**Background**

A consumer toy brand wants an interactive singing robot puppy for children aged three and up. It will be made under contract and sold in the brand's standard gift box. The puppy must seem alive on the floor: it sings and talks, answers a clap and a touch on the head, blinks, moves its mouth, shakes its head, wags its tail and shuffles forward by itself. The contract maker is a toy factory with moulding, metal stamping, printing, sewing, electronics assembly and packing. Nearby suppliers offer motors, cells, wire parts, fasteners, castings, rubber and textiles.

**Goals**

- 100,000 toys a year, at a works cost of about US$6.50 without packaging.
- At least 25 mm/s forward on a hard, level indoor floor.
- At least four mouth openings a second, to follow a song.
- Eyes open and mouth shut whenever a tune ends.
- One hour of play from a charge.

**Constraints**

- It stands in a box with 180 mm of clear height, 160 mm of length and 120 mm of width.
- Mass is 250 g at most, so that a small child can carry it in one hand.
- It meets ISO 8124-1 for its age group. Any part that a child can grip bears a 70 N pull, and any part that can be turned bears a 0.45 N·m twist.
- No gap that a motor can close on a finger admits a 5 mm rod. Where a mouth or an eye has to close, it closes only lightly.
- Holding the toy still while it runs must not damage it.
- It charges from the brand's existing lead, a micro-USB B plug with a grip of up to 10.6 by 8.5 mm. It must charge while switched off.
- No small tool or cover is left to the child. A repair shop may open it with a common screwdriver.

## Design

**One motion for walking, wagging and head shaking**

The price decides the layout. Walking, wagging and head shaking could each have a motor, but three motors with gear trains will not fit US$6.50. Driven wheels would need shafts down the legs, and would still neither wag nor shake. So I cut the body in two at an upright waist and let one motor swing the rump from side to side. The legs are stiff, and each holds a wheel that rolls only forward. At each swing the wheel that is pushed backward locks and its mate rolls on. The tail wags because it rides on the rump.

A crank pin at 3.3 mm radius runs in a slotted yoke, 14 mm from the waist's pivot: asin(3.3/14) gives 13.6° each way. The pivot lies 42 mm behind the front axle on a 65.5 mm wheelbase, so in one stroke the rump turns 27.3° × 42/65.5 = 17.5° over the floor. At half the 59 mm track that is 9.0 mm. A 24-tooth ratchet on an 18 mm wheel loses half a tooth, 1.2 mm, on average before it locks. Two strokes give 15.6 mm.

For 25 mm/s I need about 1.6 cycles a second. A small 030 can motor at 10,500 rpm through 90:1 gives 1.94, or 30 mm/s. Its 0.35 mN·m becomes 0.35 × 90 × 0.9⁴ = 21 mN·m at the crank. If the whole weight of 2.2 N scrubbed at half the track with a friction of 0.5, the waist would need 32 mN·m. At the pin's worst place that is 32 × 3.3/10.7 = 10 mN·m at the crank, which leaves half for the head and for bearing friction.

**Fitting 90:1 into the chest**

Four stages of module 0.5 gears in a row would put the motor 40 mm ahead of the crank, through the front of the chest. Instead the gears zigzag between two shafts 10 mm apart, and the motor stands 19.75 mm ahead. One moulded double gear, 30 and 10 teeth, serves three times here and twice in the head.

The last gear drives the crank shaft through a spring-loaded face clutch with six ridges. I estimate that it slips at 27 mN·m, just above the working torque, so a held rump does not strip teeth. The clutch cannot help when the crank stands at the end of a stroke. Then a 0.45 N·m twist of the head puts 0.45/0.0121 = 37 N on the upper crank pin, 1.6 mm above its disc. On a 2.95 mm pin that is about 24 MPa, against some 60 MPa at acetal's yield. The pin's root is drawn sharp and its disc is only 1.4 mm thick, so the peak stress is still to be worked out, and the root rounded if need be.

That upper crank sits on the same shaft and moves a fork under the neck, so the head shakes about 15° each way without another motor. The neck post is hollow. Its 9.4 mm bore passes the cell's plug, which measures 9.1 mm across its corners. The post is nylon and swells in damp air, so its 14.4 mm journal gets a 14.7 mm sleeve.

The rounded front of the rump enters the chest. I shape the two rims so that the gap between them opens to about 4.3 mm at the end of a swing, under the 5 mm rod.

**A face that closes softly**

Lids and jaw could have a solenoid each, but those draw current all the while they hold. One N20 motor with a 40:1 train and a cam does both, at the price that the lids blink once for every two openings of the mouth. An oval on the cam opens the jaw by 12°, twice a turn: 6,750/40/60 × 2 = 5.6 openings a second. A pin on the cam lifts both lids through 50°. Light springs do the closing, so a finger in the mouth or under a lid meets only a spring. A small switch, pressed by the open lids, tells the controller where to stop, and encoders are not needed. This train has no clutch. The controller must cut the motor when its current stays high or the switch stays silent.

**Shells, seams and what a child pulls**

Halving the head left and right would run a seam through nose and muzzle. I split it into face and back, so the face stays whole and four screws hide in wells at the rear. Chest and rump split at 53 mm above the floor, with screws from below; only over the breast does the seam step up. That seam also traps the square stubs of the legs, and the head's seam traps the flanged roots of the ears. At the body and the head, a pull on a leg or ear therefore meets a shoulder and not a glue line; only the two halves of a leg rely on glue between them. The tail's stem ends in an eye with a steel pin through it, under the end of its socket.

At 100,000 a year nearly every shaped plastic piece is injection moulded. Shells, legs and face parts are ABS, which takes colour, screws and glue; the shells' walls are 1.6 mm. Wheels, pawls, cranks and most gears are acetal. The motor pinions and the last gears are nylon, so the fastest and the most loaded meshes run on unlike plastics. The waist's gear case is nylon too, since it carries the rump. Ears and tail are a firm TPE. Each mould asks for draft along its draw and for bosses that reach the wall without undercuts. Legs come in two halves, pegged and glued round wheel, pin and pawl. All bearings are plain: moulded holes on 2 mm steel pins or on moulded journals.

**Power and leads**

The cell, 3.7 V and 400 mAh, stands in the rump. There is free room there, and its weight presses the rubber-tyred hind wheels to the floor. The board stands upright in the back of the head with the charging socket and slide switch on it, so neither needs leads. The switch cuts motors and amplifier but leaves the charger connected. The recess round the socket is 11.6 by 8.9 mm at its floor, where it is narrowest, and takes the largest grip, 10.6 by 8.5 mm.

Three leads from the cell cross the waist beside its pivot, where they bend least, and go up the neck with two from the waist motor. All five plugs differ in size or poles. The face's leads have spare length, coiled in the rear shell, so the face can stand off while they are plugged in.

**Order of assembly and repair**

The waist gear case is built first, then the legs. Yoke, cell, hind legs and gear case go into the lower rump, and the upper rump closes over them. This unit drops into the lower chest with the front legs. The upper chest follows with the neck post, and its four screws also clamp the gear case. The rear head shell hangs on the neck, the ears go in, the leads are plugged in, and the face closes the head.

Four screws reach the board. A new cell means opening head, chest and rump, which I accept for a toy.

**Check against the brief**

- Size: met, about 160 high, 142 long and just over 100 mm wide over the ears, for a box of 180 by 160 by 120 mm.
- Mass: about 220 g by estimate; to be weighed.
- Speed: 30 mm/s by calculation; to be tested, since it depends on grip.
- Mouth: 5.6 openings a second at 3.7 V by calculation; to be tested, since the springs must close it in time.
- Rest position: a switch finds it; to be tested with the controller.
- One hour: to be tested. The waist motor takes 0.8 × (1 − 10,500/13,000) = 0.15 A, the face motor 0.03, the speaker at full power 0.14 and the logic 0.03. That is 0.35 A from 0.4 Ah, before the motors' own friction and the amplifier's losses. If these take over 0.05 A, the cell and its bay must grow.
- Pull and twist: not met for a lasting pull; the rest to be tested. I expect single spots on the rear head shell's seam and in the waist gear case's lid to come near yield at 70 N. A short pull should pass, but a lasting one would not. Before release both pieces must be strengthened at these spots, until they also bear 70 N when it is held. The model does not have this strengthening yet.
- 5 mm rod: not met at the hind thighs. The waist is drawn to pass; waist, jaw and lids are to be probed on first mouldings, and the springs' closing force measured. Each hind thigh also swings toward the chest's rear edge; that gap admits the rod and then closes to about 4 mm. Before release the thighs must be cut back, or the gaps covered, until they cannot pinch a finger. The model does not have this change yet.
- Held still: the clutch protects the waist, and only the controller protects the face; to be tested.
- Charging: met for plug and grip; with the switch off, to be tested on the finished board.
- Repair: met, with cross-head screws throughout and no loose tool or cover.
- Clap and touch: sensed by a microphone under the crown and a foil inside the forehead; to be tested with the motors running.
- Rest of ISO 8124-1: not shown; drops, sound level and the cell's safety need testing on finished toys.
- Cost: not costed; a priced parts list must show the US$6.50 before release. One motor for three movements, the shared gear, moulded bearings and the lack of encoders serve it.

One more weak spot: the chest has no screws ahead of the shoulders. A sideways pull on a front leg could prise the seam there, so the front thighs bear on flat pads on both shells.

design.py (build123d, millimetres) builds the pieces and their assembly, and ends with product, the parts list, where each made piece names the folder of its shop programs. Its other words: bodies: what moves as one, the first standing still; joins: how the copies of a body hold; joints: a tree, each at 0 in the pose drawn; flexible: thin and springy; stops: copies that meet at the end of a range; loops: pins that close a linkage; couples: gears, screws, belts and cables; followers: pushed along until they touch; rolls: how it runs on the floor; springs: their two ends; cables: drawn only; order: each copy with the way it comes from, and how far; show: about six seconds of the product at work; along: threaded on before the wire is fixed; pushed: stays until it is moved on; yearly: how many are made in a year; spec: the ratings, loads, sizes and flows of such a product; drives: what moves each axis. Part 1 of 3:

FILE: design.py
"""Singing robot puppy: a chest that swings its rump and head over one-way wheels, and a cam in the head for lids and jaw."""
import math
from bisect import bisect
from functools import cache
from itertools import accumulate

from build123d import *


# ---------------------------------------------------------------- axes
WALL = 1.6  # all shells
SEAM = 53  # height of the body's seam, the shoulders and the hips
WAIST_X = 3  # upright waist axis
NECK_X, NECK_Z, NECK_TILT = -26.5, 79, 14  # middle of the collar's base; the neck leans forward
FRONT_X, HIND_X, TRACK = -39, 26.5, 59  # wheels
SHOULDER_X, HIP_X = -28.5, 24.5
WHEEL_R = 9
LID_AXIS, JAW_AXIS = (-13.3, 48.7), (-22, 19)  # in the head: rearward of its seam, and above the collar's base

# ---------------------------------------------------------------- outer shapes
# A row: place along the body, from and to across, from and to along the mould's draw, fullness (2 is an ellipse), widest line.
HEAD = [(h, -w, w, -face, back, (2, full), 0) for h, w, face, back, full in (
    (6.4, 2.5, 2.5, 2, 2), (6.6, 9, 13, 6, 2.2), (7.5, 16, 21, 10, 2.5), (10, 25, 27, 16, 2.9), (14, 33, 31.5, 22.5, 3.1), (22, 40, 35, 30.5, 3.1),
    (31, 41.5, 36.5, 35, 2.9), (42, 40.7, 37, 36, 3), (52, 38.3, 35.7, 34.6, 3.1), (62, 34, 31.2, 31, 2.9), (70, 28.5, 25, 25.5, 2.5),
    (76, 21.5, 17.7, 19, 2.2), (80, 13, 10.3, 11.5, 2), (81.6, 6.5, 5, 5.5, 2), (82, 2, 1.6, 1.7, 2))]
MUZZLE = [(u, -w, w, low, high, full, mid) for u, w, low, high, full, mid in (
    (-49.2, 2.5, 28.5, 31.5, (2, 2), 30), (-48.7, 9, 24.5, 36.5, (2, 2.3), 29), (-47, 16, 22, 41, (2, 2.8), 28), (-43.5, 21.8, 21.2, 45, (2, 3.2), 27),
    (-38, 25.8, 21, 48.4, (1.9, 3.6), 26), (-33, 27.4, 20.9, 50, (1.7, 3.8), 25.6), (-24, 28.2, 20.8, 50.6, (1.35, 3.8), 25.6))]
NOSE = [(u, -w, w, low, high, (2.4, 1.6), 42) for u, w, low, high in (
    (-51, 0.5, 41.4, 42.4), (-50.6, 5, 37.4, 44.4), (-49.2, 8.8, 34.4, 46), (-46.5, 11.3, 33.2, 47), (-43, 12, 32.7, 47.3), (-35, 12.3, 32.3, 47.5))]
NOSTRILS, NOSE_GROOVE, LIP_CLEFT = [(way * 2.7, 34.4) for way in (-1, 1)], (0.6, 0.3), (0, 18.6)
JAW = [(u, -w, w, low, 30, 2.6, 23) for u, w, low in (
    (-47.5, 3, 19.5), (-47, 9.5, 17), (-45, 16, 14.8), (-41, 21.5, 12.8), (-36, 25, 11.7), (-30, 27, 11.2), (-24, 27.5, 11))]
JAW_SIDE = [(-55, 18.2), (-42, 18.2), (-32.4, 22), (-30, 12.6), (-30.3, 10)]  # lip and rear edge, seen from the side
MOUTH = [(-60, 23.3), (-30.6, 22.9), (-27, 9), (-27, 0), (-60, 0)]  # the opening in the face, seen from the side
CHEST = [(x, -w, w, low, high, (full, 2.55), mid) for x, w, low, high, full, mid in (
    (-46.8, 2.5, 59.5, 63.5, 2.2, 62), (-46.3, 10, 53, 66.6, 2.5, 62), (-44.8, 15.5, 47, 70.2, 2.6, 62), (-42, 19, 42, 73.3, 2.5, 60.6), (-39, 20.6, 38.3, 75.6, 2.6, 56.5),
    (-36, 21.5, 35.8, 77.4, 2.8, SEAM), (-30, 22.3, 33.3, 80.3, 2.8, SEAM), (-20, 22.6, 31.8, 82.5, 2.6, SEAM), (-11, 22.6, 31.6, 82.1, 2.3, SEAM), (-4, 22.4, 31.6, 79.2, 2.15, SEAM),
    (2, 22.3, 31.8, 77.4, 2.15, SEAM), (12, 22.3, 32.5, 76, 2.15, SEAM))]
CHEST_RIM, RIM_ROUND = [(-5, 90), (-3.2, 77.5), (3, 65), (6.6, SEAM), (5.3, 44), (-3.4, 33), (-4.4, 20)], 1  # its rear edge, seen from the side, which is rounded
BIB = [(-46.1, 0), (-45.8, 6), (-44.7, 9.6), (-41.2, 12.6), (-35.5, 16), (-29.5, 17.9), (-24, 18), (-19.5, 15.5), (-17, 0)]  # half of the raised panel round the collar, seen from above
RUMP = [(x, -w, w, low, high, (2.15, 2.3 if x < 10 else 2.5), SEAM) for x, w, low, high in (
    (-9, 9, 42, 70), (-5, 13.6, 36.3, 75.4), (-2, 16, 33.6, 76.9), (0.5, 17.4, 31.6, 77.7), (4, 18.6, 30.9, 78), (8, 18.6, 31, 77.7), (12, 18.8, 31.2, 77.2), (23, 21.8, 33, 76.2),
    (31, 20.8, 36, 73.8), (38, 15.8, 41.3, 68), (42, 8.5, 46.7, 61), (43.2, 4, 50, 56.5), (43.5, 1.5, 52, 54.3))]
RUMP_RIM = [(-3.6, 90), (-4.4, 68), (0.9, 65.3), (3.4, 61), (4.6, SEAM), (4.45, 43.5), (3.3, 40), (-1.2, 37.1), (-1, 20)]  # its front edge, notched round the chest's screws; the waist's gap opens to 4.3 and admits no 5 mm rod
# Legs, about the point where the wheel meets the floor
PAW = [(z, x0, x1, -w, w, 2.3, 0) for z, x0, x1, w in (
    (4.1, -3, 3, 2.5), (4.5, -8.3, 8.3, 7), (5.8, -12.4, 12.4, 10.4), (7.9, -14.2, 14.5, 12.1), (11.5, -14.8, 15.5, 12.8), (16, -14.2, 15.2, 12.3), (20, -12, 13.8, 10.5),
    (23, -8, 11.5, 7.8), (24.6, -2.5, 7, 4), (25, 1, 4, 1.3))]
FRONT_SHIN = [(z, x0, x1, -w, w, 2.3, 0) for z, x0, x1, w in (
    (15, -3, 10, 6), (19, -5.8, 12.5, 8.3), (24, -6.2, 13.3, 9), (30, -4, 13.1, 8.2), (36, -0.5, 11.8, 6.3), (41, 3, 10, 3.6))]
HIND_SHIN = [(z, x0, x1, -w, w, 2.4, 0) for z, x0, x1, w in (
    (15, -4, 9, 6), (19, -6.8, 11.4, 8.3), (24, -7.5, 12, 9), (30, -7, 12, 8.5), (36, -5, 11.2, 6.8), (39, -3, 8.5, 4.8), (41, -1, 4, 2.4))]
THIGH = [(s, -w, w, -out, inner, (2.8, 2.4), 0) for s, w, out, inner in (
    (-16.3, 1.3, 1, 0.8), (-15.7, 4, 3.2, 2.5), (-13, 7.6, 6, 4.8), (-7, 10.7, 8.2, 7.2), (1, 11.5, 8.9, 8.8), (8, 10.5, 8.1, 9), (13, 7.8, 6.1, 7.3),
    (15.7, 4, 3.2, 3.9), (16.3, 1.3, 1, 1.2))]
LEGS = {"front": (FRONT_SHIN, (9.5, 48), 14, SHOULDER_X - FRONT_X), "hind": (HIND_SHIN, (-2.2, 49.2), -3, HIP_X - HIND_X)}  # shin, thigh's middle and lean, stub
TAIL = [(z, x0, x1, -w, w, 2.2, 0) for z, x0, x1, w in (
    (72.5, 33.3, 36.3, 1.6), (75.5, 34.4, 40, 2.5), (78, 35.6, 46.3, 3.4), (82, 37.5, 50.3, 3.8), (87, 41.3, 53.4, 3.9), (93, 42.7, 54.6, 3.9), (99, 40, 53.3, 3.8),
    (104, 38.5, 50.5, 3.4), (107, 40, 46.5, 2))]
TUFTS = [(38.6, 101.6, 8.2, 6.7, 3.95, 40), (44.5, 106.2, 5.3, 3.4, 3, -50), (49.4, 100.9, 5.3, 3.4, 3, -60), (52.2, 92.3, 5.5, 3.2, 2.8, -105), (37.8, 106.8, 5.3, 2.9, 2.8, 20)]  # x, z, half sizes, angle
TAIL_X, TAIL_Z, TAIL_LEAN = 34, 71.6, 33  # its foot
TAIL_STEM, TAIL_PIN_Z, TAIL_EYE = 6.8, 50.7, 5.5  # the stem ends in an eye, and a steel pin through it lies under the end of its socket
EAR_AT, EAR_RISE, EAR_TWIST = (0, -29.7, 68.3), 35, 19  # root on the seam, slope of the skull there, turn about its normal
EAR = [  # spine (out, up), thickness outside and inside of it, reach forward and back
    (-7, -0.2, 4.6, 4.2, 9.2, 12.5), (1.5, 0.7, 4.9, 4.5, 9.2, 16), (7.2, 0.2, 4.3, 3.4, 8.2, 18.5), (10, -4.5, 3.9, 3, 7.4, 22.5), (9.4, -11.4, 3.6, 2.6, 6.3, 23.8),
    (6.4, -19.2, 3.7, 2.3, 5.4, 19.8), (2.6, -26.2, 3.3, 1.8, 4.3, 12.3), (-0.4, -29.6, 2.1, 1.4, 3.1, 5), (-1.4, -30.5, 0.7, 0.6, 1.3, 1.5)]
EAR_STUB, EAR_FLANGE, EAR_FLANGE_T, EAR_WALL = (5.5, 3.2), (9.2, 7), 3.6, 3  # ovals, so that an ear cannot turn; the wall that they grip
EAR_SEAT_R = 33  # an ear lies on the round skull with a straight hollow, which two slides can form
EYE_Y, EYE_WAY = 14.8, Vector(-0.68, -0.64, 0.36).normalized()  # middle of a ball, and the way the left dish faces
DISH_R, EYE_SUNK, EYE_OPENING = 250, 15.1, 12.9
EYE_R, LID_IN, LID_OUT, EYE_ROOM = 17.8, 18.1, 19.05, 19.6
LID_BEAD = (2, 0.25)  # width and height of the bead along a lid's edge
COLLAR_BASE, COLLAR_TOP, COLLAR_H, COLLAR_GAP = 16, 11.3, 5.15, 0.15

# ---------------------------------------------------------------- fastening
SCREW, PILOT, CLEAR, BOSS, WELL, WELL_WALL = 2.3, 1.8, 2.5, 4.6, 5.2, 1.0  # thread-forming screws
HEAD_SCREWS = [(way * y, h) for y, h in ((16.5, 70.6), (24, 22.8)) for way in (-1, 1)]
CHEST_SCREWS = [(x, way * 17.6) for x in (-18.5, -4) for way in (-1, 1)]
RUMP_SCREWS = [(x, way * y) for x, y in ((12.5, 14), (33.3, 11.8)) for way in (-1, 1)]
HEAD_SEAT, CHEST_SEAT, RUMP_SEAT = 2.5, 46.9, 50.5  # where the heads of these screws bear
SPIGOT, SPIGOT_H = 4, 1  # tapered ends of the bosses that centre the waist's lid on its tray and in the chest
STUB, STUB_GROOVE, STUB_CORE, STUB_RIB, STUB_Y = 10, 7.6, 4.6, 1.9, 15.4  # square stubs of the legs and the ribs that grip them
FLANK, SHOULDER_PAD = {"front": 22.7, "hind": 22}, 15.4  # a thigh is flat where it lies on the flank; the front ones bear on pads, so that a side load does not prise the seam
LEG_PEG, LEG_PEG_Z = 2.4, 42

# ---------------------------------------------------------------- back of the head
SPEAKER_H, SPEAKER_U, SOUND_HOLE = 40, 30.2, 1.4
SOUND_HOLES = [(0, SPEAKER_H)] + [(r * math.sin(k * math.tau / n), SPEAKER_H + r * math.cos(k * math.tau / n)) for n, r in ((6, 4.4), (8, 8.7)) for k in range(n)]
USB_AT, USB_FACE, USB_SHELL, USB_RECESS = (-10.2, 15.8), 22, (8, 2.9), (12.1, 9.4)  # micro-USB B: the socket's shell, and room for a grip of 10.6 x 8.5
SWITCH_AT, SWITCH_TRAVEL, SLIDER, SLIDER_STOP = (4.7, 20.6), 2, (6, 4.4), 23.4
BOARD_U, BOARD_T, BOARD_POST = 14.6, 1.2, (-16.8, 47)  # the post backs the board while plugs go in
BOARD = [(-15.2, 13.5), (10, 13.5), (19, 20), (19, 49), (-19, 49), (-19, 20.5), (-15.2, 18.5)]
BOARD_SCREWS, BAR_SCREWS = [(way * 15, 25) for way in (-1, 1)], [(way * 18.6, SPEAKER_H) for way in (-1, 1)]
BAR_T, SPEAKER_DEPTH = 1.4, 5
PAD, PAD_ROOM = (10, 6, 2), 1.35  # foam pads, squeezed by a third on the speaker's magnet and on the cell
BAR_U = SPEAKER_U - SPEAKER_DEPTH - PAD_ROOM
SOCKETS = {"Cell": (-15.4, 33.6, 90, 3, 2), "Waist": (-15.4, 41.8, 90, 2, 2), "Sensor": (-9.4, 46, 0, 3, 1.25),
           "Face": (16, 32.4, 90, 4, 1.25), "Speaker": (16, 39, 90, 2, 1.25)}  # place, turn, poles, pitch: no two are alike
PLUGS = {2: ("JST PH", 3.9, 4.5, 6, 8), 1.25: ("Molex PicoBlade", 3, 3.2, 4.2, 5.7)}  # by pitch: length beyond the poles, depth, height of socket and of plug
MIC_AT, BOOT, BOOT_H = (-0.4, 75.2), 8, 4.6
MIC_SLIT = (0.8, 3)  # the seam on the crown is eased this wide and long to let sound in
NOSE_SCREW, NOSE_BACK, NOSE_SEAT = (0, 41), -42, -40.5
MUZZLE_SCREWS, MUZZLE_SEAT = [(way * 14, 32.5) for way in (-1, 1)], -34

# ---------------------------------------------------------------- gears
MODULE, SHIFT, BACKLASH = 0.5, 0.3, 0.1
MOTOR_TEETH, PINION_TEETH, WHEEL_TEETH, CAM_TEETH = 9, 10, 30, 40
FACE, LEVEL, SHAFT, CASE_WALL = 2, 2.5, 2, 1.2  # a wheel's width, the step from stage to stage
GEAR_PLAY = 0.06  # of a gear on its steel pin; with the journals' play a mesh opens 0.14 at most, and its contact ratio stays over 1.1
FIRST_SPAN, SPAN, CAM_SPAN = (MODULE * n / 2 for n in (MOTOR_TEETH + WHEEL_TEETH, PINION_TEETH + WHEEL_TEETH, PINION_TEETH + CAM_TEETH))
WAIST_RATIO = WHEEL_TEETH / MOTOR_TEETH * (WHEEL_TEETH / PINION_TEETH) ** 3  # 90
FACE_RATIO = WHEEL_TEETH / MOTOR_TEETH * WHEEL_TEETH / PINION_TEETH * CAM_TEETH / PINION_TEETH  # 40
MOTORS = {"waist": (15.5, 12, 18.6, 1.5, 12.5, 4.5), "face": (12, 10, 15, 1, 4, 4)}  # can, flats, length, shaft, its length, boss: frames 030 and N20

# ---------------------------------------------------------------- waist drive
YOKE_ARM, CRANK_R, CRANK_PIN, CRANK_POSE = 14, 3.3, 3, -70
CRANK_X = WAIST_X - YOKE_ARM
IDLER_X = CRANK_X - SPAN
MOTOR_X = IDLER_X - FIRST_SPAN
GEAR_Z = 39.5  # underside of the lowest wheel
TRAY_Z, LID_Z = GEAR_Z - 0.4 - CASE_WALL, GEAR_Z + 11.2  # underside of the tray and of its lid
IDLER_TOP = LID_Z + 1.4  # end of the lid's blind hole, which keeps the idler pin from sliding out of the tray
WING_T = 3.3  # the lid's wings, by which the chest carries the rump
CRANK_DISC, CRANK_HUB, CRANK_PIN_L, CRANK_FLOOR = 1.4, 4.2, 2.6, 0.8  # the floor of a crank's bore stops on the shaft's end
SHAFT_FLAT, LEAD_IN = 0.6, 0.5  # from the axis to the flats that key cranks and clutch; chamfers of what is joined unseen
JOURNAL, BEARING = 4, 4.1  # hubs of the cranks and the cam gear, and the holes that they turn in
LOW_CRANK_Z, HIGH_CRANK_Z, WASHER_Z = TRAY_Z - 0.2, 65.7, 61  # inner faces of the crank discs; top of the clutch spring
CLUTCH_Z, CLUTCH_FACE = GEAR_Z + 3 * LEVEL, 2.9
PIVOT, PIVOT_FOOT, PIVOT_TOP = 5, 33.3, 66
YOKE_Z, YOKE_T, YOKE_STEP, YOKE_HALF, YOKE_SCREWS = 34.3, 1.8, 40.8, 7.4, [(12.5, way * 4.6) for way in (-1, 1)]
WAIST_CASE = [((MOTOR_X, 0), 4.8), ((IDLER_X, 0), 9.7), ((CRANK_X, 0), 9.7), ((WAIST_X, 0), 4.2), ((CRANK_X, 0), 9.7), ((IDLER_X, 0), 9.7)]
WAIST_CASE_SCREWS, CASE_EAR_T = [(-27, 10.9), (CRANK_X, -11.3), (CRANK_X, 11.3)], 2.2
YOKE_RISER = WAIST_X + 4.7
NECK_FLANGE, NECK_FLANGE_T = -WALL - 0.1, 2.4  # top face, under the chest's wall
NECK_JOURNAL, COLLAR_SEAT = 14.4, 2.5  # the post turns in a sleeve of the chest; the collar is pressed down to the journal's shoulder, and rides on the sleeve
NECK_PLAY = 0.3  # of the journal in its sleeve, with room for the nylon post to swell in damp air
NECK_D, NECK_BORE, NECK_FLATS, NECK_FLOOR, NECK_GROOVE = 14, 9.4, 11.8, 5.2, 8.5  # the bore passes the cell's plug
NECK_STAY = 12.6  # top of the deck and the ribs that steady the head on the post
FORK_Z, FORK_T, FORK_HALF = HIGH_CRANK_Z + CRANK_DISC + 0.6, 2, 4.5
FENCE = (-13, -9.4)  # a post that keeps the cell's leads off the fork
CELL, CELL_X, CELL_Z = (8, 20, 32), 16.3, 38.2  # thickness, width, length; front face and lower end

# ---------------------------------------------------------------- face drive
CAM_ARM, CAM_PIN_R, CAM_PIN, CAM_LONG, CAM_SHORT, CAM_SHAFT_L = 13, 5.5, 2.4, 7.5, 4.2, 9
CAM_TRACK, CAM_DISC = 2.6, 1.2
CAM_AXIS = (LID_AXIS[0], LID_AXIS[1] - CAM_ARM)
GEAR_WAYS = (-25, 55, 76)  # from the cam to the second gear, the first gear and the motor
FACE_LEFT, FACE_SPLIT, FACE_RIGHT, FACE_GEAR_Y = -6.4, 3, 4.2, 2.6
FACE_CASE_SCREWS = [(-12, 20.8), (-4.4, 48.3)]
FACE_LUGS = [((-15.2, 25.6), -7), ((15.2, 25.6), -7), ((-2, 58), -12)]  # place, and the face that bears on the boss
LUG_T, END_PLAY = 1.9, 0.15
WEB_IN, WEB_OUT, EYE_RIM, EYE_STEM, STEM_END = 10.7, 12.4, 12.9, 4, 6.4
EYE_RIB_T, EYE_RIB_WAY, EYE_RIB_FOOT = 1.25, 120, 13.5  # two ribs tie a ball to its stem against a thumb's push; they point this far up and down from the rear
SOCKET_RIB_SPREAD, SOCKET_RIB_TOP, SOCKET_RIB_ROOT = (2.3, 3.8), 9.1, 0.3  # two ribs tie the right eye's socket to the motor's cup, one on each side of a screw
CLIP_BORE, CLIP_THROAT, CLIP_T = 4.15, 3.15, 1.3  # the lids' webs snap over the eyes' stems; a finger is strained 3% as it passes
LID_FROM, LID_TO, LID_APEX = 37, 150, 9.7  # from straight ahead, upward; where the lid's edges meet
LID_BAR = [(-10.2, 66.8), (-10.3, 65.5), (-3.1, 62.9), (-3.2, 64.2)]  # section of the bar between the lids
JAW_ARM_Y, JAW_ARM_T, JAW_SWING, JAW_PIN_L = 7.9, 2.2, 14, 24  # the cam opens the jaw by 12 degrees, a finger to its stop
JAW_TOP, JAW_LIFT = 41, 1.4  # top of its arms; it goes in lifted over the lips of the pin's seats
JAW_FRONT = [(-22, JAW_TOP), (-28, 26), (-30, 22), (-39, 13.2)]  # front edge of its arms
SPRING_D, SPRING_SPAN, HOOK_HOLE, SPRING_WAYS = 3, 20, 1.2, (-21, -1)  # both return springs; the span is from hook to hook
HOME, HOME_STROKE, HOME_PRESSED = (5, 3.4, 4.5), 2, 1.2  # the switch that the open lids press: its body, its whole travel and what is used of it

# ---------------------------------------------------------------- wheels
TYRE_T, TYRE_W, ROLLER_W, HUB_W = 1.5, 2.5, 5.5, 10.6
TYRE_SEAT = WHEEL_R - TYRE_T + 0.25  # stretches the tyre by 3%
RATCHETS = {"hind": (24, 8.3, 7.3, 0.27), "front": (16, 5.6, 4.7, 0.5)}  # teeth, tip and root radius, and where in a pitch the tip begins
PAWL_AT, PAWL_L, PAWL_T, PAWL_BACK, PAWL_LIFT = (5, 20.5), 9, 2.4, 3.2, 14


# ---------------------------------------------------------------- sculpted bodies
UPRIGHT = Plane(origin=(0, 0, 0), x_dir=(0, 0, 1), z_dir=(0, 1, 0))  # rows rise in Z, the draw is along Y
SKULL = Plane(origin=(0, 0, 0), x_dir=(0, 0, 1), z_dir=(1, 0, 0))  # rows rise in Z, the draw is along X


def section(x, y0, y1, z0, z1, above, below, mid, slope, side):
    """The outline across X at x. Both halves lean in from mid by slope, the draft; side keeps one of them."""
    y, half, edges = (y0 + y1) / 2, (y1 - y0) / 2, []
    for way, high, power in ((1, z1 - mid, above), (-1, z0 - mid, below)):
        if side == -way:
            edges.append(Edge.make_line((x, y0, mid), (x, y1, mid)))
            continue
        lean = min(slope * abs(high), 0.6 * half)
        turns = [k * math.pi / 200 for k in range(201)]
        rise = [abs(math.sin(t)) ** (2 / power) if 0 < k < 200 else 0 for k, t in enumerate(turns)]
        fine = [(y + (half - lean * r) * math.copysign(abs(math.cos(t)) ** (2 / power), math.cos(t)), mid + high * r) for t, r in zip(turns, rise)]
        run = [0, *accumulate(map(math.dist, fine, fine[1:]))]
        spots = [(bisect(run, s := run[-1] * k / 12) - 1, s) for k in range(1, 12)]
        points = [fine[0], *([a + (b - a) * (s - run[i]) / (run[i + 1] - run[i]) for a, b in zip(fine[i], fine[i + 1])] for i, s in spots), fine[-1]]
        ways = [Vector(0, -lean, end * high).normalized() * (run[-1] / 12) for end in (1, -1)]
        edges.append(Edge.make_spline([Vector(x, *p) for p in points], ways, parameters=list(range(13)), scale=False))
    return Wire(edges)


def even(rows, count, sizes=4):
    """Rows at even steps, on curves that pass through the given ones and never overshoot them."""
    steps = [math.hypot(b[0] - a[0], max(abs(v - u) for u, v in zip(a[1:1 + sizes], b[1:1 + sizes]))) for a, b in zip(rows, rows[1:])]
    rates = [[(v - u) / h for u, v in zip(a, b)] for a, b, h in zip(rows, rows[1:], steps)]
    slopes = [rates[0], *([2 * p * q / (p + q) if p * q > 0 else 0 for p, q in zip(a, b)] for a, b in zip(rates, rates[1:])), rates[-1]]
    out = []
    for i in range(count):
        s, k = i * sum(steps) / (count - 1), 0
        while k < len(steps) - 1 and s > steps[k]:
            s, k = s - steps[k], k + 1
        t, h = s / steps[k], steps[k]
        out.append([(1 + 2 * t) * (1 - t) ** 2 * a + t * (1 - t) ** 2 * h * p + t * t * (3 - 2 * t) * b + t * t * (t - 1) * h * q
                    for a, b, p, q in zip(rows[k], rows[k + 1], slopes[k], slopes[k + 1])])
    return out


def laid(rows, wall=0, count=20):
    """The rows of the outside, or of what lies a wall's thickness inside it."""
    rows = [(*r[:5], *(r[5] if isinstance(r[5], tuple) else (r[5], r[5])), r[6]) for r in rows]
    if wall:
        fine, inner = even(rows, 400), []
        first, last = fine[0][0], fine[-1][0]
        for r in fine[::7]:
            x = first + wall + (r[0] - first) * (1 - 2 * wall / (last - first))
            near = [(q, math.sqrt(max(wall ** 2 - (q[0] - x) ** 2, 0))) for q in fine if abs(q[0] - x) <= wall + 1e-9]
            here = min(fine, key=lambda q: abs(q[0] - x))
            y0, z0 = (max(q[i] + d for q, d in near) for i in (1, 3))
            y1, z1 = (min(q[i] - d for q, d in near) for i in (2, 4))
            if min(y1 - y0, 2 * (z1 - here[7]), 2 * (here[7] - z0)) > 1:
                inner.append((x, y0, y1, z0, z1, *here[5:]))
        rows = inner
    return even(rows, count)


def body(rows, wall=0, side=0, at=Plane.XY, count=20, draft=1.5):
    """A smooth solid through rows. With wall: the room inside it. side 1 or -1: what lies above or below the widest line."""
    rows = laid(rows, wall, count)
    near = [(rows[max(k - 1, 0)], rows[min(k + 1, len(rows) - 1)]) for k in range(len(rows))]
    rows = [(*r[:7], r[7] - side * bool(wall) * (0.4 + 0.5 * abs(b[7] - a[7]) / (b[0] - a[0]))) for r, (a, b) in zip(rows, near)]
    steep = [min(math.hypot(1, max(abs(b[1] - a[1]), abs(b[2] - a[2])) / (b[0] - a[0])), 4) for a, b in near]
    return Solid.make_loft([at * section(*r, math.tan(math.radians(draft)) * s, side) for r, s in zip(rows, steep)])


def turned(profile, at=Location()):
    """A solid of revolution about Z from (radius, height) corners."""
    return Solid.revolve(Face(Wire.make_polygon([(r, 0, z) for r, z in profile])), 360, Axis.Z).moved(at)


def spot(axis, p, level):
    """The point at p across an axis, and at level along it."""
    return Vector(*{"x": (level, *p), "y": (p[0], level, p[1]), "z": (*p, level)}[axis])


def peg(axis, p, start, end, d, draft=0.6):
    """A round post or hole along an axis: d across at start, and wider by its draft toward end."""
    way = spot(axis, p, end) - spot(axis, p, start)
    plane = Plane(spot(axis, p, start), z_dir=way)
    if not draft:
        return Solid.make_cylinder(d / 2, way.length, plane)
    return Solid.make_cone(d / 2, d / 2 + way.length * math.tan(math.radians(draft)), way.length, plane)


def pilot(axis, p, floor, mouth):
    """The drafted hole for a thread-forming screw."""
    return peg(axis, p, floor, mouth, PILOT + 0.1 - 0.02 * abs(mouth - floor), 0.57)


def spigot(p, base, way, play=0.0):
    """The tapered end of an upright boss, or with play its seat."""
    return peg("z", p, base + way * SPIGOT_H, base, SPIGOT + play, 10)


def keyed(d, start, end, flat=SHAFT_FLAT):
    """A bore along Z for the crank shaft, with the flat toward +X."""
    return peg("z", (0, 0), start, end, d, 0) & slab("z", box(-d, flat, -d, d), start, end)


def slab(axis, corners, start, end, draft=0.0, round=0.0):
    """A polygon drawn along an axis: true to size at start, and narrower by its draft toward end."""
    wire = Wire.make_polygon([spot(axis, p, start) for p in corners])
    return drawn(wire.fillet_2d(round, wire.vertices()) if round else wire, spot(axis, (0, 0), end - start), draft)


def drawn(wire, way, draft):
    face = Face(wire)
    if face.normal_at().dot(way) < 0:
        face = Face(Wire([e.reversed() for e in wire.order_edges()[::-1]]))
    face = face if face.normal_at().dot(way) > 0 else -face
    return Solid.extrude_taper(face, way, draft) if draft else Solid.extrude(face, way)


def box(a0, a1, b0, b1):
    return [(a0, b0), (a1, b0), (a1, b1), (a0, b1)]


def polar(p, r, degrees):
    return (p[0] + r * math.cos(math.radians(degrees)), p[1] + r * math.sin(math.radians(degrees)))


def band(axis, circles, level, inset=0.0):
    """The outline of a band laid round circles (centre, radius), which are listed anticlockwise."""
    ways = [math.degrees(math.atan2(q[1] - p[1], q[0] - p[0]) - math.acos((r - s) / math.dist(p, q))) for (p, r), (q, s) in zip(circles, circles[1:] + circles[:1])]
    edges = []
    for k, (p, r) in enumerate(circles):
        (q, s), a, b = circles[(k + 1) % len(circles)], ways[k - 1], ways[k]
        edges.append(Edge.make_three_point_arc(*(spot(axis, polar(p, r - inset, t), level) for t in (a, a + (b - a) % 360 / 2, b))))
        edges.append(Edge.make_line(spot(axis, polar(p, r - inset, b), level), spot(axis, polar(q, s - inset, b), level)))
    return Wire(edges)


def clipped(shapes, by):
    """What lies of each shape inside another."""
    return [s for shape in shapes for s in (shape & by).solids()]


def egg(a, b, c):
    """Rows of an ellipsoid with these half sizes."""
    return [(-a * math.cos(t), -b * math.sin(t), b * math.sin(t), -c * math.sin(t), c * math.sin(t), 2, 0) for t in (math.radians(d) for d in range(9, 172, 18))]


def thigh_plane(kind):
    _, (x, z), lean, _ = LEGS[kind]
    return Plane(Pos(x, 0, z) * Rot(0, lean, 0) * UPRIGHT.location)


def leg_bodies(kind, wall=0, side=0):
    thigh = body(THIGH, wall, side, thigh_plane(kind), 16) - slab("y", box(-30, 40, 20, 80), TRACK / 2 - FLANK[kind] - 0.06 - wall, 20)
    return [body(PAW, wall, side, UPRIGHT, 16), body(LEGS[kind][0], wall, side, UPRIGHT, 10), thigh]


def dish(way, wall=0):
    """The ball that scoops the dish round an eye; way is -1 on the left."""
    at, out = (Vector(v.X, -way * v.Y, v.Z) for v in (EYE_AT, EYE_WAY))
    return Solid.make_sphere(DISH_R + wall, Plane(at + out * DISH_R, x_dir=out, z_dir=out.cross(Vector(0, 0, 1))))


# The left ear's own frame: X out of the skull, Y up along it, Z forward along the fold
EAR_PLACE = Pos(*EAR_AT) * Rot(-EAR_RISE, 0, 0) * Rot(0, EAR_TWIST, 0) * Plane(origin=(0, 0, 0), x_dir=(0, -1, 0), z_dir=(-1, 0, 0)).location
RIGHT_EAR_PLACE = Pos(EAR_AT[0], -EAR_AT[1], EAR_AT[2]) * Rot(EAR_RISE, 0, 0) * Rot(0, EAR_TWIST, 0) * Plane(origin=(0, 0, 0), x_dir=(0, 1, 0), z_dir=(-1, 0, 0)).location


def ear_body():
    rows, wires = even(EAR, 18, 5), []
    for k, (x, y, outer, inner, front, back) in enumerate(rows):
        a, b = rows[max(k - 1, 0)], rows[min(k + 1, len(rows) - 1)]
        plane = Plane((x, y, 0), x_dir=(b[0] - a[0], b[1] - a[1], 0), z_dir=(0, 0, 1))
        wires.append(plane * section(0, -inner, outer, -back, front, 2.8, 2.5, 0, 0.015, 0))
    return Solid.make_loft(wires)


# ---------------------------------------------------------------- places worked out from the sizes
NECK_PLACE = Pos(NECK_X, 0, NECK_Z) * Rot(0, -NECK_TILT, 0)
EYE_AT = spot("y", LID_AXIS, -EYE_Y) + EYE_WAY * EYE_SUNK  # middle of the left dish
SECOND_AXIS = polar(CAM_AXIS, CAM_SPAN, GEAR_WAYS[0])
FIRST_AXIS = polar(SECOND_AXIS, SPAN, GEAR_WAYS[1])
MOTOR_AXIS = polar(FIRST_AXIS, FIRST_SPAN, GEAR_WAYS[2])
LEAD_CLIP = polar(MOTOR_AXIS, 9.5, 75)  # keeps the home switch's leads behind the lids and springs
FACE_CASE = [(JAW_AXIS, 3.2), (SECOND_AXIS, 9.7), (FIRST_AXIS, 9.7), (MOTOR_AXIS, 7.4), (LID_AXIS, 3.8), (CAM_AXIS, 12.2)]
LID_HALF = math.degrees(math.asin(CAM_PIN_R / CAM_ARM))  # half of the lids' swing
LID_HOOK = polar(polar(LID_AXIS, 9, 270 - LID_HALF), CAM_PIN / 2 + 1.5, 180 - LID_HALF)
JAW_HOOK = (CAM_AXIS[0] - CAM_SHORT - 1.5, 31.5)
JAW_HEEL = [JAW_SIDE[3], (CAM_AXIS[0] - CAM_SHORT + 0.18, 16)]  # underside of the jaw's arms
SPRING_POSTS = [(polar(LID_HOOK, SPRING_SPAN, SPRING_WAYS[0]), (WEB_IN + WEB_OUT) / 2 - 0.3), (polar(JAW_HOOK, SPRING_SPAN, SPRING_WAYS[1]), JAW_ARM_Y)]
WEB_REAR = [polar(LID_AXIS, LID_IN + 0.1, 180 - LID_TO), (LID_AXIS[0] + 4.2, LID_AXIS[1] + 0.5)]  # the edge of the lids' webs that presses the home switch
WEB_EDGE = Line(*(spot("y", p, -(WEB_IN + WEB_OUT) / 2) for p in WEB_REAR))
HOME_PLACE = Plane(WEB_EDGE @ 0.5, x_dir=WEB_EDGE % 0, z_dir=(WEB_EDGE % 0).cross(Vector(0, -1, 0))).location  # at the plunger's tip, with the body at -Z
CRANK_AT = polar((CRANK_X, 0), CRANK_R, CRANK_POSE)
WAIST = math.degrees(math.atan2(-CRANK_AT[1], WAIST_X - CRANK_AT[0]))
FORK_PIN = Vector(*polar((CRANK_X, 0), -CRANK_R, CRANK_POSE), FORK_Z + FORK_T / 2)
NECK = math.degrees(math.atan2(*tuple((NECK_PLACE.inverse() * Pos(FORK_PIN)).position)[1::-1]))


def screw_well(axis, p, seat, way, far):
    """A well that reaches a screw's seat from outside (way): its wall with the floor, and what is cored out of it."""
    floor = seat - way * 1.5
    return peg(axis, p, floor, far, WELL + 2 * WELL_WALL, 0.8), [peg(axis, p, seat, far + way, WELL), peg(axis, p, floor - way, seat + way, CLEAR, 0)]


def stub_seat(x, way, side):
    """The rib that grips a leg's stub in one shell, tied to the wall by two cheeks, and the notches in rib and wall."""
    y0, y1 = sorted((way * STUB_Y, way * (STUB_Y + STUB_RIB)))
    out0, out1 = sorted((way * (STUB_Y + STUB_RIB + 0.35), way * 30))
    half = STUB / 2 + 0.3
    rib = slab("z", box(x - half - 1.25, x + half + 1.25, *sorted((way * (STUB_Y - 0.2), way * 30))), SEAM + side * 26, SEAM + side * 0.2, 0.55)
    rib -= slab("z", box(x - half, x + half, *sorted((way * (STUB_Y + STUB_RIB - 0.05), way * 32))), SEAM, SEAM + side * 27, 0.55)
    notch = lambda w, a, b: slab("y", [(x - w - 0.08, SEAM - side), (x + w + 0.08, SEAM - side), (x + w, SEAM + side * (STUB / 2 + 0.05)), (x - w, SEAM + side * (STUB / 2 + 0.05))], a, b)
    return rib, [notch(STUB_GROOVE / 2 + 0.04, y0 - 1, y1 + 1), notch(STUB / 2 + 0.05, out0, out1)]


# ---------------------------------------------------------------- head
@cache
def skull(wall=0, side=0):
    return body(HEAD, wall, side, SKULL, 24)


def neck_rim(side):
    """The round foot of the head, which rides on the collar."""
    foot = turned([(0, NECK_FLOOR - 0.15), (COLLAR_TOP, NECK_FLOOR + 0.15), (COLLAR_TOP + 1.6, NECK_GROOVE - 0.5), (0, NECK_GROOVE - 0.3)])
    return foot & slab("z", box(0, side * 20, -20, 20), 0, 20)


def ear_oval(halves, start, end, last=None):
    """An oval along the ear's X, with its long axis across the head's seam; it may taper to other half sizes."""
    long = (EAR_PLACE.inverse() * Pos(EAR_AT[0] + 1, *EAR_AT[1:])).position
    first, last = (Wire([Edge.make_ellipse(*sizes, Plane((x, 0, 0), x_dir=long, z_dir=(1, 0, 0)))]) for sizes, x in ((halves, start), (last or halves, end)))
    return Solid.make_loft([first, last], True)


def ear_pads(side):
    """Flat seats for the ears' flanges, which thicken the rim of one head shell."""
    root = EAR_AT[1:]
    corners = [polar(polar(root, depth, -EAR_RISE), along, 90 - EAR_RISE) for depth, along in ((EAR_WALL + 0.1, -16), (EAR_WALL + 0.1, 16), (-1, 16), (-1, -16))]
    pad = slab("x", corners, side * 14, side * 0.02, 0.5)
    return [pad, pad.mirror(Plane.XZ)]


def head_notches(side):
    """Cuts in the rim of either head shell: the neck with its flats, and the ears' stubs."""
    half = NECK_FLATS / 2 + 0.05
    neck = slab("z", [(-side, -half - 0.08), (side * (NECK_D / 2 + 0.1), -half), (side * (NECK_D / 2 + 0.1), half), (-side, half + 0.08)], 2, NECK_GROOVE + 0.1)
    neck = (neck & peg("z", (0, 0), 2, NECK_GROOVE + 0.1, NECK_D + 0.1, 0)) + peg("z", (0, 0), NECK_GROOVE - 0.1, NECK_STAY + 1, NECK_D - 0.05, 0)
    ear = ear_oval([r + 0.05 for r in EAR_STUB], -4, 2).moved(EAR_PLACE)
    return [neck, ear, ear.mirror(Plane.XZ)]


def eye_room(way):
    """Room for a lid: a ball, carried on rearward for the mould's core."""
    at = Plane((LID_AXIS[0], way * EYE_Y, LID_AXIS[1]), x_dir=(0, -way, 0), z_dir=(1, 0, 0))
    with BuildPart(at, mode=Mode.PRIVATE) as room:
        with BuildSketch(Plane(at.origin, x_dir=at.x_dir, z_dir=-at.y_dir)):
            with BuildLine():
                RadiusArc((0, -EYE_ROOM), (EYE_ROOM, 0), -EYE_ROOM)
                Polyline((EYE_ROOM, 0), (EYE_ROOM + 0.15, 14), (0, 14), (0, -EYE_ROOM))
            make_face()
        revolve(axis=Axis(at.origin, at.z_dir))
    return room.part


def eye_opening(way):
    """The opening in the dish, cut along the draw so that its edge keeps a land."""
    at, out = (Vector(v.X, -way * v.Y, v.Z) for v in (EYE_AT + EYE_WAY * (EYE_OPENING ** 2 / (2 * DISH_R) + 0.02), EYE_WAY))
    rim = Wire.make_circle(EYE_OPENING, Plane(at, x_dir=Vector(0, 0, -1) + out * out.Z, z_dir=out))
    return Solid.extrude(Face(rim).moved(Pos(-6, 0, 0)), (12, 0, 0))


def jaw_open(p):
    """Where a point of the jaw lies at the end of its swing."""
    return polar(JAW_AXIS, math.dist(p, JAW_AXIS), math.degrees(math.atan2(p[1] - JAW_AXIS[1], p[0] - JAW_AXIS[0])) + JAW_SWING)


def mouth_cuts():
    """The jaw's opening, and for the jaw's arms two slots behind the muzzle and two notches in the chin."""
    front, rear = ((u, h - 0.35) for u, h in map(jaw_open, JAW_HEEL))
    chin = slab("y", [(-32, front[1] - 0.1), front, rear, (-32, rear[1] + 0.5)], -15, 15)
    return [slab("y", MOUTH, -40, 40), *(slab("x", box(way * JAW_ARM_Y - 1.6, way * JAW_ARM_Y + 1.6, 20, JAW_TOP + JAW_LIFT + 0.5), -42, -31, 0.6) for way in (-1, 1)),
            *(chin & slab("x", box(way * JAW_ARM_Y - 1.5, way * JAW_ARM_Y + 1.5, 8, 20), -33, -23, 0.6) for way in (-1, 1))]


def muzzle_ribs(way):
    """They stiffen the face round a screw of the muzzle, along the jaw's slot and out to the cheek."""
    (y, h), edge = MUZZLE_SCREWS[1], JAW_ARM_Y + 1.9
    return [slab("x", box(*sorted((way * edge, way * (edge + 1.7))), MOUTH[1][1] + 0.5, 46), -40, -29.5, 0.5), slab("x", box(*sorted((way * edge, way * 42)), h - 5.6, h - 3.5), -40, -24, 0.5)]


def jaw_seat(way):
    """A rib on the chin. It carries one end of the jaw's pin from below and in front, and the gear case's fork closes the bearing."""
    (u, h), r = JAW_AXIS, SHAFT / 2 + 0.05
    side = [(-32, 6), (-32, h + JAW_LIFT - 1), (u - r, h + JAW_LIFT - 1.1), (u - r, h), (u, h - r), (u + 1.5, h - r - 0.03), (u + 12, 6)]
    rib = slab("y", side, way * 5, way * 15) & slab("x", box(*sorted((way * (JAW_ARM_Y + 1.55), way * JAW_PIN_L / 2)), 0, 30), -32, 0, 0.5)
    return rib - peg("y", JAW_AXIS, -15, 15, 2 * r, 0)


def mic_slit():
    wide, long = MIC_SLIT
    return slab("z", [(1, -long / 2 - 0.1), (-wide, -long / 2), (-wide, long / 2), (1, long / 2 + 0.1)], MIC_AT[1] + BOOT_H, 85)


@cache
def make_face_shell():
    u, h = MIC_AT
    inside = [*(peg("x", p, HEAD_SEAT - 1.5, -38, BOSS, 0.5) for p in HEAD_SCREWS),
              *(peg("x", p, MUZZLE_SEAT, -38, 5.6) for p in MUZZLE_SCREWS), *(slab("x", box(y - 1.1, y + 1.1, 6, NECK_STAY + 0.2), -30, -4, 0.5) for y in (-4, 0, 4)),
              *muzzle_ribs(-1), *muzzle_ribs(1), jaw_seat(-1), jaw_seat(1), *ear_pads(-1),
              slab("x", box(-BOOT / 2 - 1.3, BOOT / 2 + 1.3, h - 1.3, 83), -22, u + BOOT / 2 - 1, 0.5).cut(  # shelf for the microphone
                  slab("x", box(-BOOT / 2 - 0.1, BOOT / 2 + 0.1, h - 0.08, 86), u + BOOT / 2, u - BOOT / 2, 0.5), slab("x", box(-BOOT, BOOT, h + 3, 86), u + BOOT / 2, -0.3, 0.5),
                  slab("x", box(-BOOT / 2 + 1, BOOT / 2 - 1, h + 0.2, 86), u - BOOT / 2 + 0.1, -24, 0.5))]
    outside = skull(0, -1).cut(dish(-1), dish(1))
    room = skull(WALL, -1).cut(dish(-1, WALL), dish(1, WALL))
    mid_wall = skull(WALL / 2).cut(dish(-1, WALL / 2), dish(1, WALL / 2))
    with BuildPart() as shell:
        add(outside)
        add(room, mode=Mode.SUBTRACT)
        add([neck_rim(-1), *clipped(inside, mid_wall)])
        add([eye_room(-1), eye_room(1)], mode=Mode.SUBTRACT)
        add(clipped([peg("x", p, seat, -38, BOSS, 0.5) for p, seat in FACE_LUGS], mid_wall))
        add([eye_opening(-1), eye_opening(1), *head_notches(-1), mic_slit()], mode=Mode.SUBTRACT)
        add(mouth_cuts(), mode=Mode.SUBTRACT)
        add([*(pilot("x", p, -18, 1.5) for p in HEAD_SCREWS), *(pilot("x", p, seat - 18, seat + 0.5) for p, seat in FACE_LUGS),
             *(peg("x", p, -40, -30, CLEAR, 0) for p in MUZZLE_SCREWS)], mode=Mode.SUBTRACT)
    return shell.part


def port_housing(inset=0.0):
    """The raised housing round the charging socket."""
    y, h = USB_AT
    return slab("x", box(y - 6.9 + inset, y + 6.3 - inset, h - 4.2 + inset, h + 4.2 - inset), 6, USB_FACE - inset, 1, 1.8 - inset)


def port_recess(grown=0.0):
    """Room for the grip of a micro-USB B plug."""
    (y, h), (w, t) = USB_AT, (size / 2 + grown for size in USB_RECESS)
    return slab("x", box(y - w, y + w, h - t, h + t), 36, USB_FACE - grown, 1, 1 + grown)


def slider_window(grown=0.0, start=SLIDER_STOP - 1):
    (y, h), w, t = SWITCH_AT, (SLIDER[0] + SWITCH_TRAVEL) / 2 + 0.35 + grown, SLIDER[1] / 2 + 0.35 + grown
    return slab("x", box(y - w, y + w, h - t, h + t), 36, start, 0.6)


@cache
def make_rear_head_shell():
    wells = [screw_well("x", p, HEAD_SEAT, 1, 38) for p in HEAD_SCREWS]
    seat = turned([(12.3, SPEAKER_U), (14.1, SPEAKER_U), (14.15, SPEAKER_U - 1.4), (15.1, SPEAKER_U - 1.4), (15.25, 38), (12.15, 38)], Pos(0, 0, SPEAKER_H) * Rot(0, 90, 0))
    inside = [*(wall for wall, _ in wells), *(peg("x", p, 0.05, 1.2, WELL + 2 * WELL_WALL - 0.3) for p in HEAD_SCREWS), seat, slider_window(1.1, SLIDER_STOP),
              *(peg("x", p, BOARD_U + BOARD_T, 38, BOSS, 0.5) for p in BOARD_SCREWS), *(peg("x", p, BAR_U, 38, BOSS, 0.5) for p in BAR_SCREWS),
              peg("x", BOARD_POST, BOARD_U + BOARD_T + 0.1, 38, 2.2, 0.5), slab("x", box(-34, 34, NECK_STAY - 1.8, NECK_STAY + 0.1), 22, 0.2, 0.5), *ear_pads(1),
              slab("x", box(-0.7, 0.7, MIC_AT[1] + 0.5, 84), 22, MIC_AT[0] + BOOT / 2 + 0.45, 0.5)]  # shuts the microphone in
    with BuildPart() as shell:
        add([skull(0, 1), port_housing()])
        add(port_recess(), mode=Mode.SUBTRACT)
        add(skull(WALL, 1).fuse(port_housing(1.2)).cut(port_recess(1.2)), mode=Mode.SUBTRACT)
        add([neck_rim(1), *clipped(inside, skull(WALL / 2))])
        add([*(cut for _, cuts in wells for cut in cuts), *(peg("x", p, HEAD_SEAT - 1.5, -1, BOSS + 0.15) for p in HEAD_SCREWS)], mode=Mode.SUBTRACT)
        add([*head_notches(1), slider_window(), *(peg("x", p, 32, 38, SOUND_HOLE, 0) for p in SOUND_HOLES),
             slab("x", box(*(mid + way * (size / 2 + 0.25) for mid, size in zip(USB_AT, USB_SHELL) for way in (-1, 1))), 19, 24, 0, 0.6),  # the socket's window
             *(pilot("x", p, 27.5, BOARD_U) for p in BOARD_SCREWS), *(pilot("x", p, 30.4, BAR_U - 0.5) for p in BAR_SCREWS)], mode=Mode.SUBTRACT)
    return shell.part


@cache
def snout(wall=0):
    return body(MUZZLE, wall, count=14, draft=0)


@cache
def nose_body(wall=0):
    return body(NOSE, wall, count=12, draft=0)


def nose_pocket(grown):
    """The pocket for the nose in the muzzle, grown by a wall."""
    _, y0, y1, low, high, *rest = min(laid(NOSE, 0, 60), key=lambda row: abs(row[0] - NOSE_BACK))
    rim = lambda u, more: section(u, y0 - more, y1 + more, low - more, high + more, *rest, 0, 0)
    return Solid.make_loft([rim(-53, grown + 0.3), rim(NOSE_BACK + (grown > 0.1) * grown, grown + 0.05)])


def jaw_stop(way):
    """A post that reaches through the face's slot; the jaw's arm meets it at the end of its swing."""
    top, low = map(jaw_open, JAW_FRONT[:2])
    return slab("x", box(way * JAW_ARM_Y - 1.3, way * JAW_ARM_Y + 1.3, JAW_TOP - 4.4, JAW_TOP - 1), NOSE_SEAT - 0.7, -20, 0.6) & slab("y", [top, low, (-50, low[1]), (-50, top[1])], -15, 15)


@cache
def make_muzzle():
    with BuildPart() as muzzle:
        add([snout(), nose_body()])
        add(snout(WALL).cut(nose_pocket(NOSE_SEAT - NOSE_BACK)), mode=Mode.SUBTRACT)
        add(clipped([peg("x", p, MUZZLE_SEAT, -50, BOSS) for p in MUZZLE_SCREWS], snout(WALL / 2)))
        add([skull(0, -1).cut(dish(-1), dish(1)), nose_pocket(0)], mode=Mode.SUBTRACT)
        add([jaw_stop(-1), jaw_stop(1)])
        add([peg("x", LIP_CLEFT, -30, -50, 4.6, 2.4), peg("x", NOSE_SCREW, -43, -38, CLEAR, 0), *(pilot("x", p, -44, MUZZLE_SEAT) for p in MUZZLE_SCREWS)], mode=Mode.SUBTRACT)
    return muzzle.part


@cache
def make_nose():
    wide, deep = NOSE_GROOVE
    with BuildPart() as nose:
        add(nose_body())
        add(slab("x", box(-wide / 2, wide / 2, 33.6, 40), -52, -47) - nose_body().moved(Pos(deep, 0, 0)), mode=Mode.SUBTRACT)
        add(nose_body(WALL), mode=Mode.SUBTRACT)
        add(peg("x", NOSE_SCREW, NOSE_BACK, -50, BOSS))
        split(bisect_by=Plane.YZ.offset(NOSE_BACK), keep=Keep.BOTTOM)
        add([pilot("x", NOSE_SCREW, -49, NOSE_SEAT), *(peg("x", p, -48.3, -52, 1.8, 3) for p in NOSTRILS)], mode=Mode.SUBTRACT)
    return nose.part


def jaw_arm(way):
    """A plate from the jaw's floor to its hinge, and up to its stop; the cam pushes the left one, the spring pulls the right one."""
    rear = CAM_AXIS[0] - CAM_SHORT - 0.02 - (JAW_TOP - CAM_AXIS[1]) * 0.01
    side = slab("y", [*JAW_HEEL, (rear, JAW_TOP), *JAW_FRONT], -20, 20)
    y, t = way * JAW_ARM_Y, JAW_ARM_T / 2
    return side & slab("x", [(y - t - 0.08, 11), (y + t + 0.08, 11), (y + t - 0.22, 43), (y - t + 0.22, 43)], -45, -10)

@cache
def make_jaw():
    with BuildPart() as jaw:
        add(body(JAW, side=-1, count=12))
        add(body(JAW, WALL, -1, count=12), mode=Mode.SUBTRACT)
        add(slab("y", [*JAW_SIDE, (-55, 0)], -40, 40), mode=Mode.INTERSECT)
        add([jaw_arm(-1), jaw_arm(1)])
        add([peg("y", JAW_AXIS, -12, 12, SHAFT - 0.04, 0), peg("y", JAW_HOOK, 0, 12, HOOK_HOLE, 0)], mode=Mode.SUBTRACT)
    return jaw.part


def eye_rear():
    """The part of the ball that never shows, and is left off."""
    return slab("y", [(7, EYE_RIM - EYE_Y), (25, EYE_RIM - EYE_Y), (25, 20), (6.2, 20)], -20, 20)


def eye_rib(way):
    """A rib from the stem to the inside of the ball."""
    rib = slab("z", box(0, EYE_R, -EYE_RIB_T / 2, EYE_RIB_T / 2), EYE_R, EYE_RIB_FOOT - EYE_Y, 0.5)
    return (rib & Solid.make_sphere(EYE_R - 0.7)).rotate(Axis.Z, way * EYE_RIB_WAY)


@cache
def make_eye():
    """About its ball's middle; the stem points to -Z, and +X is the rear."""
    rim, end, shoulder = EYE_RIM - EYE_Y, STEM_END - EYE_Y, WEB_IN + 0.02 - EYE_Y
    with BuildPart() as eye:
        with BuildSketch(Plane.XZ):
            with BuildLine():
                RadiusArc((EYE_R, 0), (0, EYE_R), -EYE_R)
                Polyline((0, EYE_R), (0, end), (EYE_STEM / 2 - 0.3, end), (EYE_STEM / 2 - 0.04, end + 0.4), (EYE_STEM / 2 + 0.2, math.sqrt((EYE_R - 1.4) ** 2 - (EYE_STEM / 2 + 0.2) ** 2)))
                RadiusArc((EYE_STEM / 2 + 0.2, math.sqrt((EYE_R - 1.4) ** 2 - (EYE_STEM / 2 + 0.2) ** 2)), (EYE_R - 1.4, 0), EYE_R - 1.4)
                Polyline((EYE_R - 1.4, 0), (EYE_R - 1.36, rim), (EYE_R + 0.04, rim), (EYE_R, 0))
            make_face()
        revolve(axis=Axis.Z)
        add([eye_rib(-1), eye_rib(1)])
        add([eye_rear(), slab("y", [(1.2, end - 1), (3, end - 1), (3, shoulder), (1.26, shoulder)], -3, 3)], mode=Mode.SUBTRACT)  # flat on the stem
    return eye.part


def lid_wedge(inset=0.0):
    """All that lies above the lids' edges, or by inset further up from the front one."""
    apex, lash = polar(LID_AXIS, LID_APEX + inset, 180 - LID_TO), polar(LID_AXIS, LID_IN, 180 - LID_FROM - math.degrees(inset / LID_IN))
    front = [a + 3 * (b - a) for a, b in zip(apex, lash)]
    return slab("y", [apex, front, (front[0], 130), (60, 130), polar(LID_AXIS, 80, 180 - LID_TO)], -70, 70)


def lid_ball(way, r):
    return Solid.make_sphere(r, Plane((LID_AXIS[0], way * EYE_Y, LID_AXIS[1]), x_dir=(0, 0, -1), z_dir=(0, way, 0)))


def lid_side(way):
    return slab("y", box(-40, 20, 20, 80), way * (WEB_IN + 0.3), way * 40)


def lid_web(way):
    """The plate that carries a lid on the eye's stem; the left one reaches down to the cam's pin, the right one to the spring."""
    edge = lambda t, off=0: polar(polar(LID_AXIS, t, 270 - LID_HALF), CAM_PIN / 2 + 0.02 + off, 180 - LID_HALF)
    reach = CAM_ARM + CAM_PIN_R + 0.5 if way < 0 else 11
    corners = [*(polar(LID_AXIS, LID_IN + 0.1, 180 - LID_FROM - (LID_TO - LID_FROM) * k / 12) for k in range(13)),
               WEB_REAR[1], (LID_AXIS[0] + 2.7, LID_AXIS[1] - 3.3), (LID_AXIS[0] - 1, LID_AXIS[1] - 3.5), edge(4.6), edge(reach), edge(reach, 2.6)]
    y, t, h = way * (WEB_IN + WEB_OUT) / 2, (WEB_OUT - WEB_IN) / 2, LID_AXIS[1]
    return slab("y", corners, way * 9, way * 14) & slab("x", [(y - t + 0.36, h - 20), (y + t - 0.36, h - 20), (y + t, h + 20), (y - t, h + 20)], -40, 20)


def lid_clip(way):
    """What is cut out of a web to leave two curved fingers round the eye's stem: the bore, its throat with a lead-in, and a relief."""
    (u, h), r, half = LID_AXIS, CLIP_BORE / 2, CLIP_THROAT / 2
    ends, tip = (way * (WEB_IN - 0.3), way * (WEB_OUT + 0.3)), h - math.sqrt(r * r - half * half) - 0.2
    throat = slab("y", [(u - half, h), (u + half, h), (u + half, tip), (u + half + 1.5, tip - 2.6), (u - half - 1.5, tip - 2.6), (u - half, tip)], *ends)
    root = slab("y", [LID_AXIS, polar(LID_AXIS, 8, 70), polar(LID_AXIS, 8, 110)], *ends)
    relief = peg("y", LID_AXIS, *ends, CLIP_BORE + 2 * CLIP_T + 2.2, 0).cut(peg("y", LID_AXIS, *ends, CLIP_BORE + 2 * CLIP_T, 0), root)
    return peg("y", LID_AXIS, *ends, CLIP_BORE, 0).fuse(throat, relief)


@cache
def make_lid_rocker():
    wide, high = LID_BEAD
    with BuildPart() as rocker:
        for way in (-1, 1):
            shell = lid_ball(way, LID_OUT + high).cut(lid_ball(way, LID_IN)) & lid_side(way)
            add([(shell & lid_wedge()) - (lid_wedge(wide) - lid_ball(way, LID_OUT)), lid_web(way)])
        add(slab("y", LID_BAR, -WEB_IN - 0.9, WEB_IN + 0.9))
        add([lid_clip(-1), lid_clip(1), peg("y", LID_HOOK, 0, 14, HOOK_HOLE, 0)], mode=Mode.SUBTRACT)
    return rocker.part


def ear_seat(way):
    """The hollow with which an ear lies on the skull, to one side of its stub."""
    return peg("y", (0.15 - EAR_SEAT_R, 0), 0, way * 8, 2 * EAR_SEAT_R, 0.7).rotate(Axis((0.15 - EAR_SEAT_R, 0, 0), (0, 1, 0)), 45)


@cache
def make_left_ear():
    """In its own frame, with a flanged stub that the head's seam traps. The flange pinches the wall, so the ear stays in one shell until the other comes."""
    seat, edge = 0.3 - EAR_WALL, -EAR_WALL - 1.2
    with BuildPart() as ear:
        add(ear_body())
        add([ear_seat(-1), ear_seat(1)], mode=Mode.SUBTRACT)
        add([ear_oval(EAR_STUB, edge, 1.5), ear_oval(EAR_FLANGE, edge, seat), ear_oval(EAR_FLANGE, edge, -EAR_WALL - EAR_FLANGE_T, (EAR_STUB[0], EAR_STUB[1] + 0.4))])
    return ear.part.solids().sort_by(SortBy.VOLUME)[-1]


def make_right_ear():
    return make_left_ear().mirror(Plane.XZ)


def make_collar():
    bore = NECK_D / 2 - 0.04
    with BuildPart() as collar:
        with BuildSketch(Plane.XZ):
            Polygon((COLLAR_BASE, COLLAR_GAP), (COLLAR_BASE - 0.05, COLLAR_GAP + 0.5), (COLLAR_TOP, COLLAR_H), (bore, COLLAR_H), (bore, COLLAR_SEAT),
                    (COLLAR_TOP - 0.6, COLLAR_SEAT), (COLLAR_BASE - 2.9, COLLAR_GAP), align=None)
        revolve(axis=Axis.Z)
    return collar.part


def fork_mouth():
    """The lead-in under the fork's slot, which finds the crank's pin as the chest is closed."""
    half, low = CRANK_PIN / 2 + 0.1, FORK_Z - 0.2
    mouth = slab("x", [(-half, FORK_Z + LEAD_IN), (half, FORK_Z + LEAD_IN), (half + LEAD_IN + 0.2, low), (-half - LEAD_IN - 0.2, low)], -20, 0)
    return mouth.moved(NECK_PLACE.inverse()) & slab("z", box(NECK_JOURNAL / 2 + 0.15, 30, -5, 5), -20, 0)


def neck_fork():
    """A stem down from the flange, and two prongs with cheeks; they are level with the floor, although the neck leans."""
    tip, half, under = CRANK_X + CRANK_R + 0.9, CRANK_PIN / 2 + 0.12, NECK_FLANGE - NECK_FLANGE_T
    local = lambda x, z: tuple((NECK_PLACE.inverse() * Pos(x, 0, z)).position)[::2]
    front, rear, toe = NECK_BORE / 2 + 0.25, NECK_JOURNAL / 2 + 0.05, local(tip - 0.55, FORK_Z + FORK_T)
    side = [(front, under + 0.5), (rear, under + 0.5), (rear, under - 0.3), (rear + 1.5, under - 0.3), (toe[0] - 1.3, toe[1] + 0.3), toe, local(tip, FORK_Z), local(-18.45, FORK_Z)]
    stem, prongs = slab("z", box(0, rear, -FORK_HALF - 0.1, FORK_HALF + 0.1), under + 0.5, -15, 0.5), slab("z", box(rear - 0.6, 30, -FORK_HALF, FORK_HALF), -17, 0, 0.5)
    return (slab("y", side, -6, 6) & (stem + prongs)) - slab("z", box(rear, 30, -half - 0.1, half + 0.1), under, -17, 0.5) - fork_mouth()


def neck_groove(way):
    return slab("y", box(-9, 9, NECK_FLOOR - 0.25, NECK_GROOVE), way * NECK_FLATS / 2, way * 30)


@cache
def make_neck_post():
    top, under = NECK_STAY + 0.6, NECK_FLANGE
    with BuildPart() as post:
        add(turned([(NECK_BORE / 2, top), (NECK_D / 2 - 0.5, top), (NECK_D / 2 - 0.14, top - 0.5), (NECK_D / 2, COLLAR_H - 0.3), (NECK_D / 2, COLLAR_SEAT), (NECK_JOURNAL / 2 - 0.06, COLLAR_SEAT),
                    (NECK_JOURNAL / 2, under), (10, under), (10.03, under - NECK_FLANGE_T), (NECK_BORE / 2 + 0.16, under - NECK_FLANGE_T)]))
        add(slab("z", box(NECK_JOURNAL / 2 + 0.05, 12, -FORK_HALF - 0.7, FORK_HALF + 0.7), under + 0.1, under - 3), mode=Mode.SUBTRACT)  # lets the mould reach the fork
        add(neck_fork())
        add([neck_groove(-1), neck_groove(1)], mode=Mode.SUBTRACT)
    return post.part
